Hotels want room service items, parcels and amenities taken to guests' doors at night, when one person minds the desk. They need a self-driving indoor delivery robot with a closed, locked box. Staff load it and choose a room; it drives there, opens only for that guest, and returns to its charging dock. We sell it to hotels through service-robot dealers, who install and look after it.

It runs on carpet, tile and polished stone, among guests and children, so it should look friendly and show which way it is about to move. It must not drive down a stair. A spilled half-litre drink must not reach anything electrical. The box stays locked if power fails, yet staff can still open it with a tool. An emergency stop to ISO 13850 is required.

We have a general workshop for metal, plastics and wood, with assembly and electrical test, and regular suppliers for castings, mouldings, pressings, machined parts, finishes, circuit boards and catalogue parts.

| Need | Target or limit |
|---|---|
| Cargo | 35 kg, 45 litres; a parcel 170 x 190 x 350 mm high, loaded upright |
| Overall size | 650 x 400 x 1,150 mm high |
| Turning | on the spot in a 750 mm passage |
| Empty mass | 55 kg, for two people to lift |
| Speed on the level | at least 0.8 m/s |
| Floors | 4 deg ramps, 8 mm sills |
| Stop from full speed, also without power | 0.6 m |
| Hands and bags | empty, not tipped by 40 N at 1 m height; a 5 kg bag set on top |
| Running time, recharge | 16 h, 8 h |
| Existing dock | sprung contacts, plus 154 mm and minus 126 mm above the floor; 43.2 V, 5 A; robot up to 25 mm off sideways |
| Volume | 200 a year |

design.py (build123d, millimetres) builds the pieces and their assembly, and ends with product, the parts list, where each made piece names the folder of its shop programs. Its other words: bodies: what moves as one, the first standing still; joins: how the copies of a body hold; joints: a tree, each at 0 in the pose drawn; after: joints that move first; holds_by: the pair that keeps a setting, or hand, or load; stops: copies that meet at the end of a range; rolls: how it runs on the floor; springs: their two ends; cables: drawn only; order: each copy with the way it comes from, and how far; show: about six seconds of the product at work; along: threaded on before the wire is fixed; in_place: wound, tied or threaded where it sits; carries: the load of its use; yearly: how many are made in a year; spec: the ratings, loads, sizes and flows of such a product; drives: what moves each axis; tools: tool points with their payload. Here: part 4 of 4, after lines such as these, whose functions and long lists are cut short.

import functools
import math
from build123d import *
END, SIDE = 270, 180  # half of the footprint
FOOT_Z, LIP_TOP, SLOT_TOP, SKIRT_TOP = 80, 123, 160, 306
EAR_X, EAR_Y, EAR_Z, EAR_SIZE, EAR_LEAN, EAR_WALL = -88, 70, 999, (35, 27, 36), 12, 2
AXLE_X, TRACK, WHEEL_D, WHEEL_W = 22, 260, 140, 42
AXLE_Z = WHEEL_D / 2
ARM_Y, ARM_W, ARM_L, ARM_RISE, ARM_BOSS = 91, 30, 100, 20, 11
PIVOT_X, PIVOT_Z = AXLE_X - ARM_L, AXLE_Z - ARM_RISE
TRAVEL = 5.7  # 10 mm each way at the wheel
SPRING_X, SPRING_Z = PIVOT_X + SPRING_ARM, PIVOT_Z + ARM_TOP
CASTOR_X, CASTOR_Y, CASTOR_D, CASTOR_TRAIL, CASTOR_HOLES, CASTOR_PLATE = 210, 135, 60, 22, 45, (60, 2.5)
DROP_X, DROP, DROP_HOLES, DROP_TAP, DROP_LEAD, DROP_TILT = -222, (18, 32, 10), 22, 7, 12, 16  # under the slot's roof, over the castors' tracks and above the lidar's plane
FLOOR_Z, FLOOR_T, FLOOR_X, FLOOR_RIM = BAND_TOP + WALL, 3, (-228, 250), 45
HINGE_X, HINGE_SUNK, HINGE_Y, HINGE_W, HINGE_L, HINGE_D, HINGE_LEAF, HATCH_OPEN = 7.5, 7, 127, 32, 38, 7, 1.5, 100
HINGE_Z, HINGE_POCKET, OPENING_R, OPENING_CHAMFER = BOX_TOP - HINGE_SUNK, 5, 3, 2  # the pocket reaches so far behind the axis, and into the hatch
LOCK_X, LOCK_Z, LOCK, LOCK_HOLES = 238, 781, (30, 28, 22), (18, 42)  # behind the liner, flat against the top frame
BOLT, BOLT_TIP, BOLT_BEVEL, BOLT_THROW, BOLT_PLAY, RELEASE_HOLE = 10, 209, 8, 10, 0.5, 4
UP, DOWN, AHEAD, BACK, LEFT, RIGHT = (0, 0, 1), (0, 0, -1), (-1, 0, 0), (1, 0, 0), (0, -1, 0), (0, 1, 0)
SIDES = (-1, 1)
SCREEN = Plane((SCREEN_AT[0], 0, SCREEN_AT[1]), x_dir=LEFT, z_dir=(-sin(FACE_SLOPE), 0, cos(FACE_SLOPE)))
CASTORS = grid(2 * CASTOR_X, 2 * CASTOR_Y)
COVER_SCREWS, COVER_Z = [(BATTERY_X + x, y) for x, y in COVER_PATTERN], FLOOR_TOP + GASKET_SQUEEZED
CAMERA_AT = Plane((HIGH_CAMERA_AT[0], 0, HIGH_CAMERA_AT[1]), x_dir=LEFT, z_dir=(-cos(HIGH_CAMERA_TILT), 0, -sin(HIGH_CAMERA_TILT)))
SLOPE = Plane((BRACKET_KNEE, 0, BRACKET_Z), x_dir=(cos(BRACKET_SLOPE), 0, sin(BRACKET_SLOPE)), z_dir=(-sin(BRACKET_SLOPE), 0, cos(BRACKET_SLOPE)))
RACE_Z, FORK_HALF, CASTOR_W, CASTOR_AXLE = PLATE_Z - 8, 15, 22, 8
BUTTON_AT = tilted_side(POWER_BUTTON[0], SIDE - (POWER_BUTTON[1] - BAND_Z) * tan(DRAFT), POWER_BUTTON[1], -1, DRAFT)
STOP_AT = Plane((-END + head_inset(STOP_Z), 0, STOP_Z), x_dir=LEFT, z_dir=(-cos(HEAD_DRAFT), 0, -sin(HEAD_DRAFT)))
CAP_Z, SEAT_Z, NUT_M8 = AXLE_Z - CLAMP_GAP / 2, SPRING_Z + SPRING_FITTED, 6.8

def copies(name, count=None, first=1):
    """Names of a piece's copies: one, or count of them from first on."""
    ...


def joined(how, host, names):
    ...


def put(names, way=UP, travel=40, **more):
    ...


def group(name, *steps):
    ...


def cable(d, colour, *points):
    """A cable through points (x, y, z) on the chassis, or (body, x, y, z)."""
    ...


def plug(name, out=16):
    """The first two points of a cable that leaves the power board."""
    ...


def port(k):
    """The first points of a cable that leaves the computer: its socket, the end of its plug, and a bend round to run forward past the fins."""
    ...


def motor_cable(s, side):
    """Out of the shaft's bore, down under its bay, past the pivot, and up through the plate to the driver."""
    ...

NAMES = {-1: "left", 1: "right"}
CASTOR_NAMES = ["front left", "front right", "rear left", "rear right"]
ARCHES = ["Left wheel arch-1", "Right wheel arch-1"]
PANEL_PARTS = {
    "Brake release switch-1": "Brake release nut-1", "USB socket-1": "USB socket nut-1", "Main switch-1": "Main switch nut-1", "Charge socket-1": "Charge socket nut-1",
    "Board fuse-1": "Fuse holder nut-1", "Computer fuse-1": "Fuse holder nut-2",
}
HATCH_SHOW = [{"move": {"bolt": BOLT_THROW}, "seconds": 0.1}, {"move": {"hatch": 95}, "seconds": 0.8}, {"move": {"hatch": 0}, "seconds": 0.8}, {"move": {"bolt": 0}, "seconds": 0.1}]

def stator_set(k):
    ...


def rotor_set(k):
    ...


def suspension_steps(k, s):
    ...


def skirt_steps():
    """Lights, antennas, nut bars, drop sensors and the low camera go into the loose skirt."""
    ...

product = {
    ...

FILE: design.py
    "bodies": {
        "chassis": ["Bottom plate-1"],
        **{f"{NAMES[s]} arm": [f"Swing arm-{k}", f"Axle cap-{k}", *copies("Cap screw", 4, 4 * k - 3), *copies("Pivot bush", 2, 2 * k - 1), *stator_set(k)] for k, s in enumerate(SIDES, 1)},
        **{f"{NAMES[s]} wheel": rotor_set(k) for k, s in enumerate(SIDES, 1)},
        **{f"{name} fork": [f"Castor fork-{k}"] for k, name in enumerate(CASTOR_NAMES, 1)},
        **{f"{name} castor wheel": [f"Castor wheel-{k}"] for k, name in enumerate(CASTOR_NAMES, 1)},
        "hatch": ["Hatch-1", "Hatch seal-1", "Handle-1", "Lock strike-1", *copies("Hinge moving leaf", 2), *copies("Hatch insert", 6), *copies("Hatch screw", 4), *copies("Strike screw", 2), *copies("Handle screw", 2)],
        "bolt": ["Lock bolt-1"],
    },
    "joins": [
        # MIG stitch welds, and spot welds under the battery tray
        *joined("weld", "Bottom plate-1", [*copies("Side wall", 2), "Front bulkhead-1", "Rear bulkhead-1", "Battery tray-1"]),
        *[[f"Side wall-{k}", other, "weld"] for k, arch in enumerate(ARCHES, 1) for other in ("Front bulkhead-1", "Rear bulkhead-1", f"Spring bracket-{k}", arch)],
        ["Rear bracket-1", "Rear bulkhead-1", "weld"], *joined("weld", "Spine-1", ["Spine foot-1", "Spine lug-1"]),
        # Clinch hardware, bushes and buffers are pressed; knurled inserts are melted in, and grommets sit by their grooves
        *joined("press", "Bottom plate-1", copies("Castor nut", 16) + copies("Plate grommet", 2)),
        *[j for k in (1, 2) for j in joined("press", f"Side wall-{k}", copies("Frame nut", 2, 2 * k - 1) + copies("Wall standoff", 6, 6 * k - 5))],
        *joined("press", "Front bulkhead-1", copies("Frame nut", 2, 5) + copies("Driver nut", 4)),
        *joined("press", "Rear bulkhead-1", copies("Frame nut", 2, 7) + copies("Switchgear nut", 4) + ["Bulkhead grommet-1"]),
        *joined("press", "Rear bracket-1", copies("Block nut", 2) + copies("Service nut", 4)),
        *joined("press", "Electronics tray-1", copies("Computer standoff", 4) + copies("Converter nut", 2)),
        *joined("press", "Deck-1", copies("Deck nut", 6) + ["Deck grommet-1"]),
        *joined("press", "Box floor-1", copies("Floor nut", 4) + copies("Cover nut", 10) + ["Floor grommet-1"]), ["Lug nut-1", "Spine lug-1", "press"],
        *joined("press", "Top frame-1", copies("Ledge nut", 4) + copies("Top frame nut", 4) + copies("Lock stud", 4)),
        *joined("press", "Camera bracket-1", copies("Camera bracket nut", 2)),
        *joined("press", "Head bracket-1", copies("Neck nut", 2) + copies("Application standoff", 4)),
        *joined("press", "Hatch-1", copies("Hatch insert", 6)), *joined("press", "Column panel-1", copies("Column insert", 4)),
        *joined("press", "Head shell-1", copies("Head insert", 4)), *joined("press", "Face-1", copies("Face insert", 4)),
        *[j for k in (1, 2) for j in joined("press", f"Swing arm-{k}", copies("Pivot bush", 2, 2 * k - 1))],
        *[j for k in (1, 2) for j in joined("press", f"Clevis-{k}", copies("Clevis dowel", 2, 2 * k - 1))],
        *[j for k in (1, 2) for j in joined("press", f"Charging contact-{k}", [f"Contact stud-{k}", f"Contact stud-{k + 2}"])],
        *[[f"{stop} buffer-{k}", f"Spring rod-{k}", "press"] for k in (1, 2) for stop in ("Bump", "Droop")],
        # The liner is screwed in between floor and top frame, and braces them by its tabs; MS polymer fills their slots and seals both rims
        *joined("glue", "Liner-1", ["Box floor-1", "Top frame-1"]),
        # Solvent cement between ABS pieces
        *joined("glue", "Box top-1", ["Box wall-1", "Hatch frame-1"]),
        *[j for shell in ("Box top-1", "Box wall-1") for j in joined("glue", shell, copies("Side cleat", 2) + copies("End cleat", 6))], *joined("glue", "Box wall-1", copies("Side tongue", 2) + copies("End tongue", 6)),
        # Double-sided tape, and hook-and-loop pads under the fuse holders
        *joined("glue", "Battery-1", ["Main fuse-1", "Charge fuse-1"]),
        *joined("glue", "Skirt-1", copies("Light diffuser", 2) + copies("Antenna", 2) + copies("Nut bar", 2)), *joined("glue", "Head bracket-1", copies("Speaker", 2)),
        *[[f"Light divider-{k}", f"Light diffuser-{k}", "glue"] for k in (1, 2)],
        ["Screen-1", "Face-1", "glue"], ["Hatch seal-1", "Hatch-1", "glue"], ["Battery pad-1", "Battery tray-1", "glue"],
        *joined("glue", "Top frame-1", copies("Hatch bumper", 2)), ["Cover gasket-1", "Box floor-1", "glue"], ["Fan filter-1", "Bottom plate-1", "magnet"],
        # Each strap is drawn tight through its buckle and closed by hook and loop
        *[[strap, other, "tie"] for strap in copies("Battery strap", 2) for other in ("Battery-1", "Bottom plate-1")],
    ],
    "joints": [
        # The arms rest at 0 on a flat floor, and follow a sill, a dip or the foot of a ramp
        *[{"name": f"{NAMES[s]} suspension", "type": "hinge", "on": "chassis", "moves": f"{NAMES[s]} arm", "at": [PIVOT_X, s * ARM_Y, PIVOT_Z], "axis": LEFT, "range": [-TRAVEL, TRAVEL]} for s in SIDES],
        *[{"name": f"{NAMES[s]} wheel", "type": "hinge", "on": f"{NAMES[s]} arm", "moves": f"{NAMES[s]} wheel", "at": [AXLE_X, s * TRACK / 2, AXLE_Z], "axis": LEFT} for s in SIDES],
        *[{"name": f"{name} swivel", "type": "hinge", "on": "chassis", "moves": f"{name} fork", "at": [x, y, RACE_Z], "axis": UP} for name, (x, y) in zip(CASTOR_NAMES, CASTORS)],
        *[{"name": f"{name} castor wheel", "type": "hinge", "on": f"{name} fork", "moves": f"{name} castor wheel", "at": [x + CASTOR_TRAIL, y, CASTOR_D / 2], "axis": LEFT} for name, (x, y) in zip(CASTOR_NAMES, CASTORS)],
        {"name": "hatch", "type": "hinge", "on": "chassis", "moves": "hatch", "at": [HINGE_X, 0, HINGE_Z], "axis": LEFT, "range": [0, HATCH_OPEN], "after": {"bolt": BOLT_THROW}, "holds_by": ["Hinge moving leaf-1", "Hinge fixed leaf-1"]},
        {"name": "bolt", "type": "slide", "on": "chassis", "moves": "bolt", "at": [LOCK_X, 0, LOCK_Z], "axis": BACK, "range": [0, BOLT_THROW]},
    ],
    "stops": [
        *[{"joint": f"{NAMES[s]} suspension", "at": at, "between": [f"Swing arm-{k}", f"{stop} buffer-{k}"]} for k, s in enumerate(SIDES, 1) for at, stop in ((TRAVEL, "Bump"), (-TRAVEL, "Droop"))],
        *[{"joint": "bolt", "at": at, "between": ["Lock bolt-1", "Lock case-1"]} for at in (0, BOLT_THROW)],
        {"joint": "hatch", "at": 0, "between": ["Hatch-1", "Hatch bumper-1"]},
        {"joint": "hatch", "at": HATCH_OPEN, "between": ["Hinge moving leaf-1", "Hinge fixed leaf-1"]},
    ],
    "springs": [{"copy": f"Suspension spring-{k}", "from": ["chassis", [SPRING_X, s * ARM_Y, SEAT_Z]], "to": [f"{NAMES[s]} arm", [SPRING_X, s * ARM_Y, SPRING_Z]]} for k, s in enumerate(SIDES, 1)],
    "drives": [{"joint": f"{NAMES[s]} wheel", "by": [f"Hub motor stator-{k}", f"Hub motor rotor-{k}"], "rated": 4, "peak": 10, "speed": 820, "brake": True} for k, s in enumerate(SIDES, 1)],
    "rolls": {"along": AHEAD, "wheels": [*[[f"{NAMES[s]} wheel", f"Tyre-{k}"] for k, s in enumerate(SIDES, 1)], *[[f"{name} castor wheel", f"Castor wheel-{k}"] for k, name in enumerate(CASTOR_NAMES, 1)]]},
    "tools": [{"on": "Battery cover-1", "at": [20, 0, COVER_Z + FLOOR_T], "payload_kg": 39}],
    "carries": [{"on": ["Box floor-1", "Battery cover-1"], "newtons": 390}],
    # 38.4 V, battery, 30 A fuse, main switch, 4 mm2: through the contactor to the motor driver (4 A a wheel, 12 A peak); ahead of it, 2.5 mm2, to the converter (12 A), and through a 5 A fuse to the power board.
    # 43.2 V 5 A, dock strips or charging socket: through the charge diode and a 7.5 A fuse to the battery. Strips and socket are dead off the charger, and a flat pack charges with the robot off.
    # 24 V 16 A, converter: spare terminals, and through a 5 A fuse 1 A for the computer, whose USB ports feed both depth cameras and the service socket; its Ethernet port reads the lidar.
    # 12 V 2 A, power board: lidar, fan, application board (screen, speakers), the converter's remote-on input, and switched outputs for contactor, lock, side lights (on each side one for the arrows ahead, one for the arrow back) and ears.
    # 5 V 0.1 A, power board: its controller and the drop sensors. Its inputs: drop sensors, power button, lock sensor, stop loop, battery volts, charger volts.
    # The power button or a charger starts the 12 V rail, and with it the converter; the controller holds it on, and lets go once the computer has halted. Off, the robot takes 1 mA.
    # Each motor's cable carries phases, brake coil, Hall sensors, encoder and thermistor to the driver; computer, power board, driver and the battery's gauge share one RS-485 bus,
    # which the power board terminates and holds at 0.25 V when idle. Board fuse and computer fuse are changed from outside, on the service panel.
    # To push it by hand, the brake release switch opens the enable line and changes both brake coils over to the battery, behind the charge fuse and ahead of main fuse, main switch and contactor;
    # with a flat pack, the charger feeds them through the socket.
    # The lip is a fixed guard: lidar and cameras keep the robot off obstacles, and the driver cuts out when a wheel is held back.
    # The robot turns on the spot to leave a door, and reverses only at 0.2 m/s, over floor that it has just scanned.
    # The driver holds it to 0.85 m/s, though the motors reach 1.0 m/s. After a stop at a sill it backs off, and takes the sill with a run-up.
    "cables": [
        cable(4.5, "red", (170, -16, 290), (160, -28, 298), (144, -43, 290), (130, -46, 287)),  # battery to main fuse
        cable(4.5, "red", (94, -46, 287), (77, -48, 306), (87, -44, 324), (149, -30, 325), (184, -8, 321), (201, -5, 320), (214, -12, 312), (222, -27, 292), (223, -37, 260)),  # main fuse to main switch
        cable(4.5, "red", (222, -27, 258), (221, -10, 279), (220, 37, 306), (218, 69, 308), (219, 78, 275), (219, 85, 242)),  # main switch to contactor
        cable(4.5, "red", (219, 129, 242), (216, 140, 266), (200, 160, 274), (150, 160, 274), (-64, 156, 273), (-102, 110, 256), (-105, 72, 244), (-104, 53.5, 243)),  # contactor to driver
        cable(4.5, "black", (176, 8, 290), (183, 6, 306), (201, 7, 313), (222, 30, 318), (226, 120, 320), (202, 158, 322), (168, 126, 331), (154, 102, 322), (151, 96, 301)),  # battery minus to converter
        cable(4.5, "black", (151, 99, 301), (145, 113, 319), (126, 148, 317), (80, 162, 292), (-65, 160, 284), (-102, 112, 268), (-104, 74, 255), (-104, 53.5, 254)),  # on to the driver
        cable(4, "red", (216, 85, 242), (213, 82, 283), (222, 135, 306), (200, 157, 312), (172, 126, 323), (161, 102, 314), (157, 96, 301)),  # contactor's live side to converter
        cable(2.5, "red", (218, -37, 245), (203, -36, 236), (207, -35, 218), (230, -35, 217)),  # main switch to board fuse
        cable(2.5, "red", *plug("supply"), (152, -120, 285), (197, -152, 289), (222, -119, 297), (233, -66, 300), (239, -57, 280), (239, -50, 234), (236, -40, 217)),  # power board to board fuse
        cable(2.5, "black", *plug("supply", 12), (150, -116, 298), (200, -156, 306), (222, -120, 314), (218, -30, 310), (201, -7, 309), (186, -7, 303), (180, -7, 290)),  # power board to battery minus
        cable(4, "red", (245, 25, 154), (225, 28, 155), (216, 43, 132), (226, 56, 90), (223, 81, 92), (216, 90, 138)),  # upper strip to charge diode
        cable(4, "black", (245, -25, 126), (232, -29, 142), (225, -48, 191), (232, -49, 264), (229, -10, 296), (214, 0, 306), (201, 1, 308), (186, 0, 303), (180, 0, 290)),  # lower strip to battery minus
        cable(4, "black", (236, 36, 246), (226, 29, 231), (226, 21, 192), (235, 14, 143), (245, 25, 126)),  # socket's minus to lower strip
        cable(4, "red", (236, 40, 253), (224, 43, 272), (231, 55, 304), (238, 83, 289), (235, 75, 212), (216, 90, 162)),  # socket's plus to charge diode
        cable(4, "red", (216, 124, 162), (233, 143, 190), (240, 140, 280), (233, 89, 326), (218, 18, 326), (201, 4, 321), (184, 8, 321), (150, 30, 322), (90, 45, 321), (80, 46, 304), (94, 46, 287)),  # charge diode to charge fuse
        cable(4, "red", (130, 46, 287), (144, 43, 290), (160, 28, 298), (170, 16, 290)),  # charge fuse to battery
        cable(4, "black", (135, 96, 301), (142, 109, 313), (160, 133, 315), (200, 152, 300), (229, 119, 300), (242, 68, 303), (246, 54, 279), (241, 51, 233), (236, 44, 218)),  # converter to computer fuse, two cores
        cable(4, "black", *port(0)[:2], (149, 125, 203), (192, 150, 193), (225, 142, 133), (240, 84, 96), (243, 64, 89), (241, 50, 102), (234, 43, 180), (233, 39, 211)),  # computer to its fuse, two cores
        cable(2.5, "red", (216, 124, 140), (215, 131, 111), (219, 97, 95), (218, 65, 93), (215, 41, 113), (211, 15, 190), (214, 3, 234), (222, 2, 246)),  # charge diode's output to brake release switch
        cable(5, "black", (228, 4, 259), (233, -5, 279), (239, -41, 304), (229, -110, 284), (199, -154, 270), (120, -159, 263), (-57, -143, 266), (-100, -102, 264), (-104, -74, 257), (-104, -53.5, 254)),  # brake release switch to the driver's brake outputs, both brakes and enable
        *[motor_cable(s, NAMES[s]) for s in SIDES],
        cable(4, "grey", *plug("driver"), (69, -126, 304), (-70, -116, 284), (-102, -90, 256), (-104, -53.5, 243)),  # bus and enable to driver
        cable(4, "grey", *plug("computer"), (51, -133, 316), (-70, -118, 318), (-132, -85, 314), (-146, 1, 302), (-134, 97, 259), *port(2)[::-1]),  # bus to computer
        cable(3, "grey", *plug("battery"), (150, -122, 316), (200, -157, 320), (224, -120, 324), (218, -32, 318), (201, -8, 314), (182, -13, 308), (176, -14, 290)),  # bus to the battery's gauge
        cable(3, "black", *plug("contactor"), (110, -112, 214), (190, -158, 196), (226, -138, 192), (244, -81, 92), (239, -1, 87), (244, 80, 89), (242, 140, 150), (230, 136, 205), (219, 129, 218)),  # contactor coil
        cable(3, "black", *plug("charge"), (128, -107, 209), (190, -155, 186), (222, -132, 176), (233, -78, 90), (231, -1, 88), (235, 72, 89), (228, 78, 130), (216, 88, 150)),  # charger volts from both of the diode's inputs
        cable(3, "black", *plug("converter"), (130, -124, 232), (200, -160, 256), (234, -110, 296), (239, -50, 310), (239, 60, 316), (232, 130, 330), (200, 160, 333), (154, 120, 334), (144, 96, 322), (143, 96, 301)),  # remote-on to converter
        cable(5, "blue", (-202, 0, 104), (-181, 1, 105), (-160, 8, 125), (-144, 70, 200), (-110, 134, 254), *port(3)[::-1]),  # lidar to computer
        cable(3, "black", *plug("lidar"), (-34, -121, 206), (-97, -108, 166), (-138, -25, 124), (-178, -5, 106), (-202, -4, 104)),  # lidar supply
        cable(3, "black", *plug("fan"), (-22, -122, 200), (-96, -103, 160), (-141, -56, 118), (-140, -30, 90)),  # fan
        cable(2.5, "black", *plug("left drop"), (-9, -131, 215), (-120, -134, 196), (-211, -135, 192), (DROP_X, -CASTOR_Y, 170), (DROP_X, -CASTOR_Y, SLOT_TOP)),  # left drop sensor
        cable(2.5, "black", *plug("right drop"), (9, -126, 212), (-102, -89, 188), (-150, 1, 192), (-178, 106, 194), (-214, 132, 185), (DROP_X, CASTOR_Y, 170), (DROP_X, CASTOR_Y, SLOT_TOP)),  # right drop sensor
        cable(3, "black", *plug("left light"), (88, -133, 213), (118, -146, 160), (120, -163.5, 137)),  # left light
        cable(3, "black", *plug("right light"), (31, -137, 199), (-104, -104, 208), (-132, 0, 210), (-104, 104, 208), (-60, 142, 196), (60, 144, 188), (116, 146, 166), (120, 163.5, 137)),  # right light
        cable(3, "black", *plug("power button"), (21, -135, 307), (-100, -135, 298), (-128, -162, 304), (-136, -165, 318)),  # power button
        cable(4, "black", (-230.5, 0, 192), (-222, -1, 199), (-214, 4, 218), (-160, 90, 274), (-110, 138, 283), *port(4)[::-1]),  # low camera to computer
        cable(4, "black", (234, 4, 217), (220, 11, 228), (212, 23, 259), (221, 42, 290), (226, 98, 302), (221, 145, 268), (198, 158, 236), (130, 122, 226), *port(1)[1::-1]),  # service socket to computer
        cable(1.5, "black", (-125, -175.5, 270), (-112, -160, 280), (-150, -40, 284), (-124, 84, 306), (-94, 107, 308), (-73, 107, 308)),  # left antenna
        cable(1.5, "black", (-125, 175.5, 270), (-112, 160, 284), (-108, 122, 292), (-94, 107, 292), (-73, 107, 292)),  # right antenna
        cable(4, "black", (-240, -29, 554), (-242, -29, 536), (-250, -32, 520), (-250, -44, 502), (-226, -48, 480), (-204, -14, 420), (-205, -9, 350), (-198, 9, 309), (-120, 124, 302), *port(5)[::-1]),  # high camera to computer
        cable(9, "black", *plug("head", 24), (-42, -167, 312), (-164, -108, 302), (-195, -10, 319), (-203, 12, 363), (-204, 26, 440), (-232, 52, 510), (-240, 52, 550), (-240, 52, 590), (-245, 50, 800), (-243, 52, 865), (-222, 46, 902), (-180, 34, 906), (-153, 30, 906)),  # supply, bus and ear lights to the head
        cable(5, "yellow", *plug("stop", 20), (-4, -117, 316), (-163, -70, 307), (-195, -9, 330), (-198, -4, 361), (-200, -30, 440), (-230, -54, 510), (-241, -52, 550), (-241, -52, 590), (-248, -44, 760), (-246, -14, 806), (-240, -3, 828)),  # stop loop
        cable(3, "black", *plug("lock", 20), (-22, -131, 315), (-111, -103, 308), (-161, -61, 318), (-190, -5, 330), (-192, -3, 362), (-192, -60, 480), (-192, -146, 680), (-184, -165, 728), (-156, -169, 748), (-120, -169, 750), (160, -169, 750), (200, -167, 750), (218, -158, 750), (224, -141, 750), (228, -110, 750), (236, -40, 750), (238, -12, 756), (238, -6, 770)),  # lock
        cable(2, "white", (-150, 0, 906), (-166, 0, 920), (-176, 0, 938), (-180, 0, 949)),  # screen
        *[cable(3, "black", (-96, s * 30, 942), (-94, s * 44, 966), (EAR_X, s * EAR_Y, 988), (EAR_X, s * EAR_Y, EAR_Z)) for s in SIDES],  # ears
        *[cable(2, "black", (-118, s * 60, 923), (-116, s * 73, 918), (-112, s * 66, 908), (-109, s * 44, 911)) for s in SIDES],  # speakers
    ],
    # In service: the battery lies under the cover in the box's floor; unplugged, with its fuses and straps laid aside, it lifts by its handle and passes the hatch crosswise.
    # Wheels and castors come off from below, the lip slides off forward and the lidar after it, and the head lifts after its two neck screws. Without power, an M3 rod through the rear wall draws the lock's bolt.
    # The base's boards are reached from above: the upper body lifts as one after its six screws, which lie straight under the open hatch, and the deck after its eight.
    # The contact block (two screws) and the service panel (four) are unplugged and come out through their windows; then the skirt lifts with its lights after eight more.
    "order": [
        {"put": ["Bottom plate-1"]}, put(copies("Castor nut", 16)), put("Battery tray-1"),
        group("front wall", "Front bulkhead-1", put(copies("Frame nut", 2, 5), DOWN, 280), put(copies("Driver nut", 4), BACK)),
        group("rear wall", "Rear bulkhead-1", put(copies("Frame nut", 2, 7), DOWN, 280), put(copies("Switchgear nut", 4), AHEAD)),
        *[group(f"side {k}", f"Side wall-{k}", put(copies("Frame nut", 2, 2 * k - 1), DOWN, 280), put(copies("Wall standoff", 6, 6 * k - 5), (0, -s, 0)), put(f"Spring bracket-{k}", (0, s, 0)), put(ARCHES[k - 1], (0, s, 0)))
          for k, s in enumerate(SIDES, 1)],
        group("walls", "@front wall", put("@side 1", BACK), put("@side 2", BACK), put("@rear wall", BACK)), put("@walls", UP, 60),
        group("rear bracket", "Rear bracket-1", put(copies("Block nut", 2) + copies("Service nut", 4), AHEAD, 70)), put("@rear bracket", BACK, 80),
        put(copies("Plate grommet", 2), DOWN), put("Bulkhead grommet-1", BACK, 80),
        *[put([f"Castor {part}-{k}" for part in ("plate", "fork", "wheel")], DOWN) for k in (1, 2, 3, 4)], put(copies("Castor screw", 16), DOWN, 80),
        *[step for k, s in enumerate(SIDES, 1) for step in suspension_steps(k, s)],
        put("Battery pad-1", UP, 280), put("Battery-1", UP, 280), {"put": copies("Battery strap", 2), "in_place": "threaded"}, put(["Main fuse-1", "Charge fuse-1"]),
        {"put": ["Fan-1"], "path": [[0, 0, 5], [-200, 0, 0]]}, put(copies("Fan screw", 4)), put("Fan filter-1", DOWN), put("Motor driver-1", AHEAD, 200), put(copies("Driver screw", 4), AHEAD),
        put(["Contactor-1", "Charge diode-1"], BACK, 80), put(copies("Switchgear screw", 4), BACK),
        put("Power board-1", LEFT, 120), put(copies("Board screw", 6), LEFT),
        group("tray", "Electronics tray-1", put(copies("Computer standoff", 4) + copies("Converter nut", 2), LEFT), put("Converter-1", RIGHT), put(copies("Converter screw", 2), RIGHT)),
        put("@tray", RIGHT, 120), put(copies("Tray screw", 6), RIGHT), put("Computer-1", RIGHT, 120), put(copies("Computer screw", 4), RIGHT, 60),
        group("lidar", "Lidar bracket-1", put("Lidar-1"), put(copies("Lidar screw", 4), DOWN)), put("@lidar", UP, 280), put(copies("Lidar foot screw", 2)),
        put(copies("Lip spacer", 4)), put("Bumper lip-1", UP, 280), put(copies("Lip screw", 4)),
        *skirt_steps(),
        *[group(f"contact {k}", f"Charging contact-{k}", put([f"Contact stud-{k}", f"Contact stud-{k + 2}"], BACK)) for k in (1, 2)],
        group("contacts", "Contact block-1", put("@contact 1", BACK), put("@contact 2", BACK), put(copies("Strip nut", 4), AHEAD), put(copies("Contact nut", 4), AHEAD)), put("@contacts", BACK), put(copies("Block screw", 2), BACK),
        group("service", "Service panel-1", *[step for part, its_nut in PANEL_PARTS.items() for step in (put(part, BACK, 60), put(its_nut, AHEAD, 60))]),
        put("@service", BACK, 70), put(copies("Service screw", 4), BACK),
        group("deck", "Deck-1", put(copies("Deck nut", 6), DOWN), put("Deck grommet-1")), put("@deck", UP, 70), put(copies("Deck screw", 8)),
        group("band", "Deck band-1", put("Power button seal-1", BUTTON_AT.z_dir), put("Power button-1", BUTTON_AT.z_dir), put("Power button nut-1", -BUTTON_AT.z_dir)), put("@band", UP, 60), put("Box plinth-1"), put(copies("Box sleeve", 6)),
        group("box frame", "Box floor-1", put(copies("Floor nut", 4) + copies("Cover nut", 10), DOWN), put("Floor grommet-1"), put(copies("Post", 4)), put(copies("Post foot screw", 4), DOWN)),
        put("@box frame", UP, 60), put(copies("Box washer", 6)), put(copies("Box screw", 6)),
        put("Cover gasket-1", UP, 60), put("Battery cover-1", UP, 60), put(copies("Cover washer", 10)), put(copies("Cover screw", 10)),
        group("camera", "Camera bracket-1", put(copies("Camera bracket nut", 2), AHEAD), put("Depth camera-2", CAMERA_AT.z_dir), put(copies("High camera screw", 2), -CAMERA_AT.z_dir)),
        group("lug", "Spine lug-1", put("Lug nut-1", DOWN)),
        group("spine", "Spine foot-1", put("Spine-1"), put("@lug", BACK), put("@camera", AHEAD), put(copies("Camera bracket screw", 2), BACK)), put("@spine"), put(copies("Spine screw", 4)),
        group("column", "Column panel-1", put(copies("Column insert", 4), BACK)), put("@column", AHEAD, 60), put(copies("Column screw", 4), BACK),
        put("Liner-1", UP, 520), put(copies("Liner plug", 6), BACK),
        group("top frame", "Top frame-1", put(copies("Ledge nut", 4) + copies("Top frame nut", 4), DOWN), put(copies("Lock stud", 4) + copies("Hatch bumper", 2)),
              *[put([f"Hinge fixed leaf-{k}", f"Hinge moving leaf-{k}"]) for k in (1, 2)], put(copies("Hinge screw", 4)), put(["Lock case-1", "Lock bolt-1"], DOWN), put(copies("Lock nut", 4), DOWN)),
        put("@top frame", UP, 80), put(copies("Post top screw", 4) + ["Lug screw-1"], UP, 70),
        # The shell is cemented on the bench, upside down round the wall's former, with a plug that lines up the openings of top and hatch frame. It goes on dry, and hangs by its hatch frame.
        group("box top", "Box top-1", put("Hatch frame-1", DOWN)),
        group("box shell", "Box wall-1", put(copies("Side tongue", 2) + copies("End tongue", 6), DOWN), put(copies("Side cleat", 2) + copies("End cleat", 6)), put("@box top")),
        put("@box shell", UP, 500), put(copies("Ledge screw", 4)),
        # The hatch is screwed to the hinges while they stand open; as it shuts, its strike snaps past the bolt.
        group("hatch", "Hatch-1", put(copies("Hatch insert", 6), DOWN), put("Handle-1"), put("Lock strike-1", DOWN), put("Hatch seal-1", DOWN), put(copies("Handle screw", 2) + copies("Strike screw", 2), DOWN)),
        put("@hatch", UP, 60, aside={"Lock bolt-1": [BOLT_THROW, 0, 0]}), put(copies("Hatch screw", 4), DOWN),
        group("face", "Face-1", put(copies("Face insert", 4), DOWN), put("Screen-1", -SCREEN.z_dir, 120), put(copies("Ear board", 2)), put(copies("Ear", 2)), put(copies("Ear screw", 4), DOWN)),
        group("head bracket", "Head bracket-1", put(copies("Neck nut", 2), AHEAD), put(copies("Application standoff", 4) + copies("Speaker", 2), -SLOPE.z_dir), put("Application board-1", SLOPE.z_dir), put(copies("Application screw", 4), SLOPE.z_dir)),
        group("head", "Head shell-1", put(copies("Head insert", 4)), put(["Emergency stop button-1", "Emergency stop cap-1"], STOP_AT.z_dir, 50), put("Stop button nut-1", -STOP_AT.z_dir, 35),
              put("@head bracket", UP, 200), put(copies("Head bracket screw", 4)), put("@face", UP, 120), put(copies("Face screw", 4), DOWN, 90)),
        put("@head", UP, 320), put(copies("Neck screw", 2), BACK),
    ],
    "show": [
        *HATCH_SHOW, {"light": True, "seconds": 0.2},
        {"move": {"roll": 900}, "seconds": 1.6},
        *HATCH_SHOW,
        {"move": {"roll": 700, **{f"{name} swivel": 180 for name in CASTOR_NAMES}}, "seconds": 1},
    ],
    "spec": {"size": [2 * END, 2 * SIDE, EAR_Z + EAR_SIZE[2]], "grams": 47000, "volts": 38.4, "watts": 55, "run_hours": 16},
}
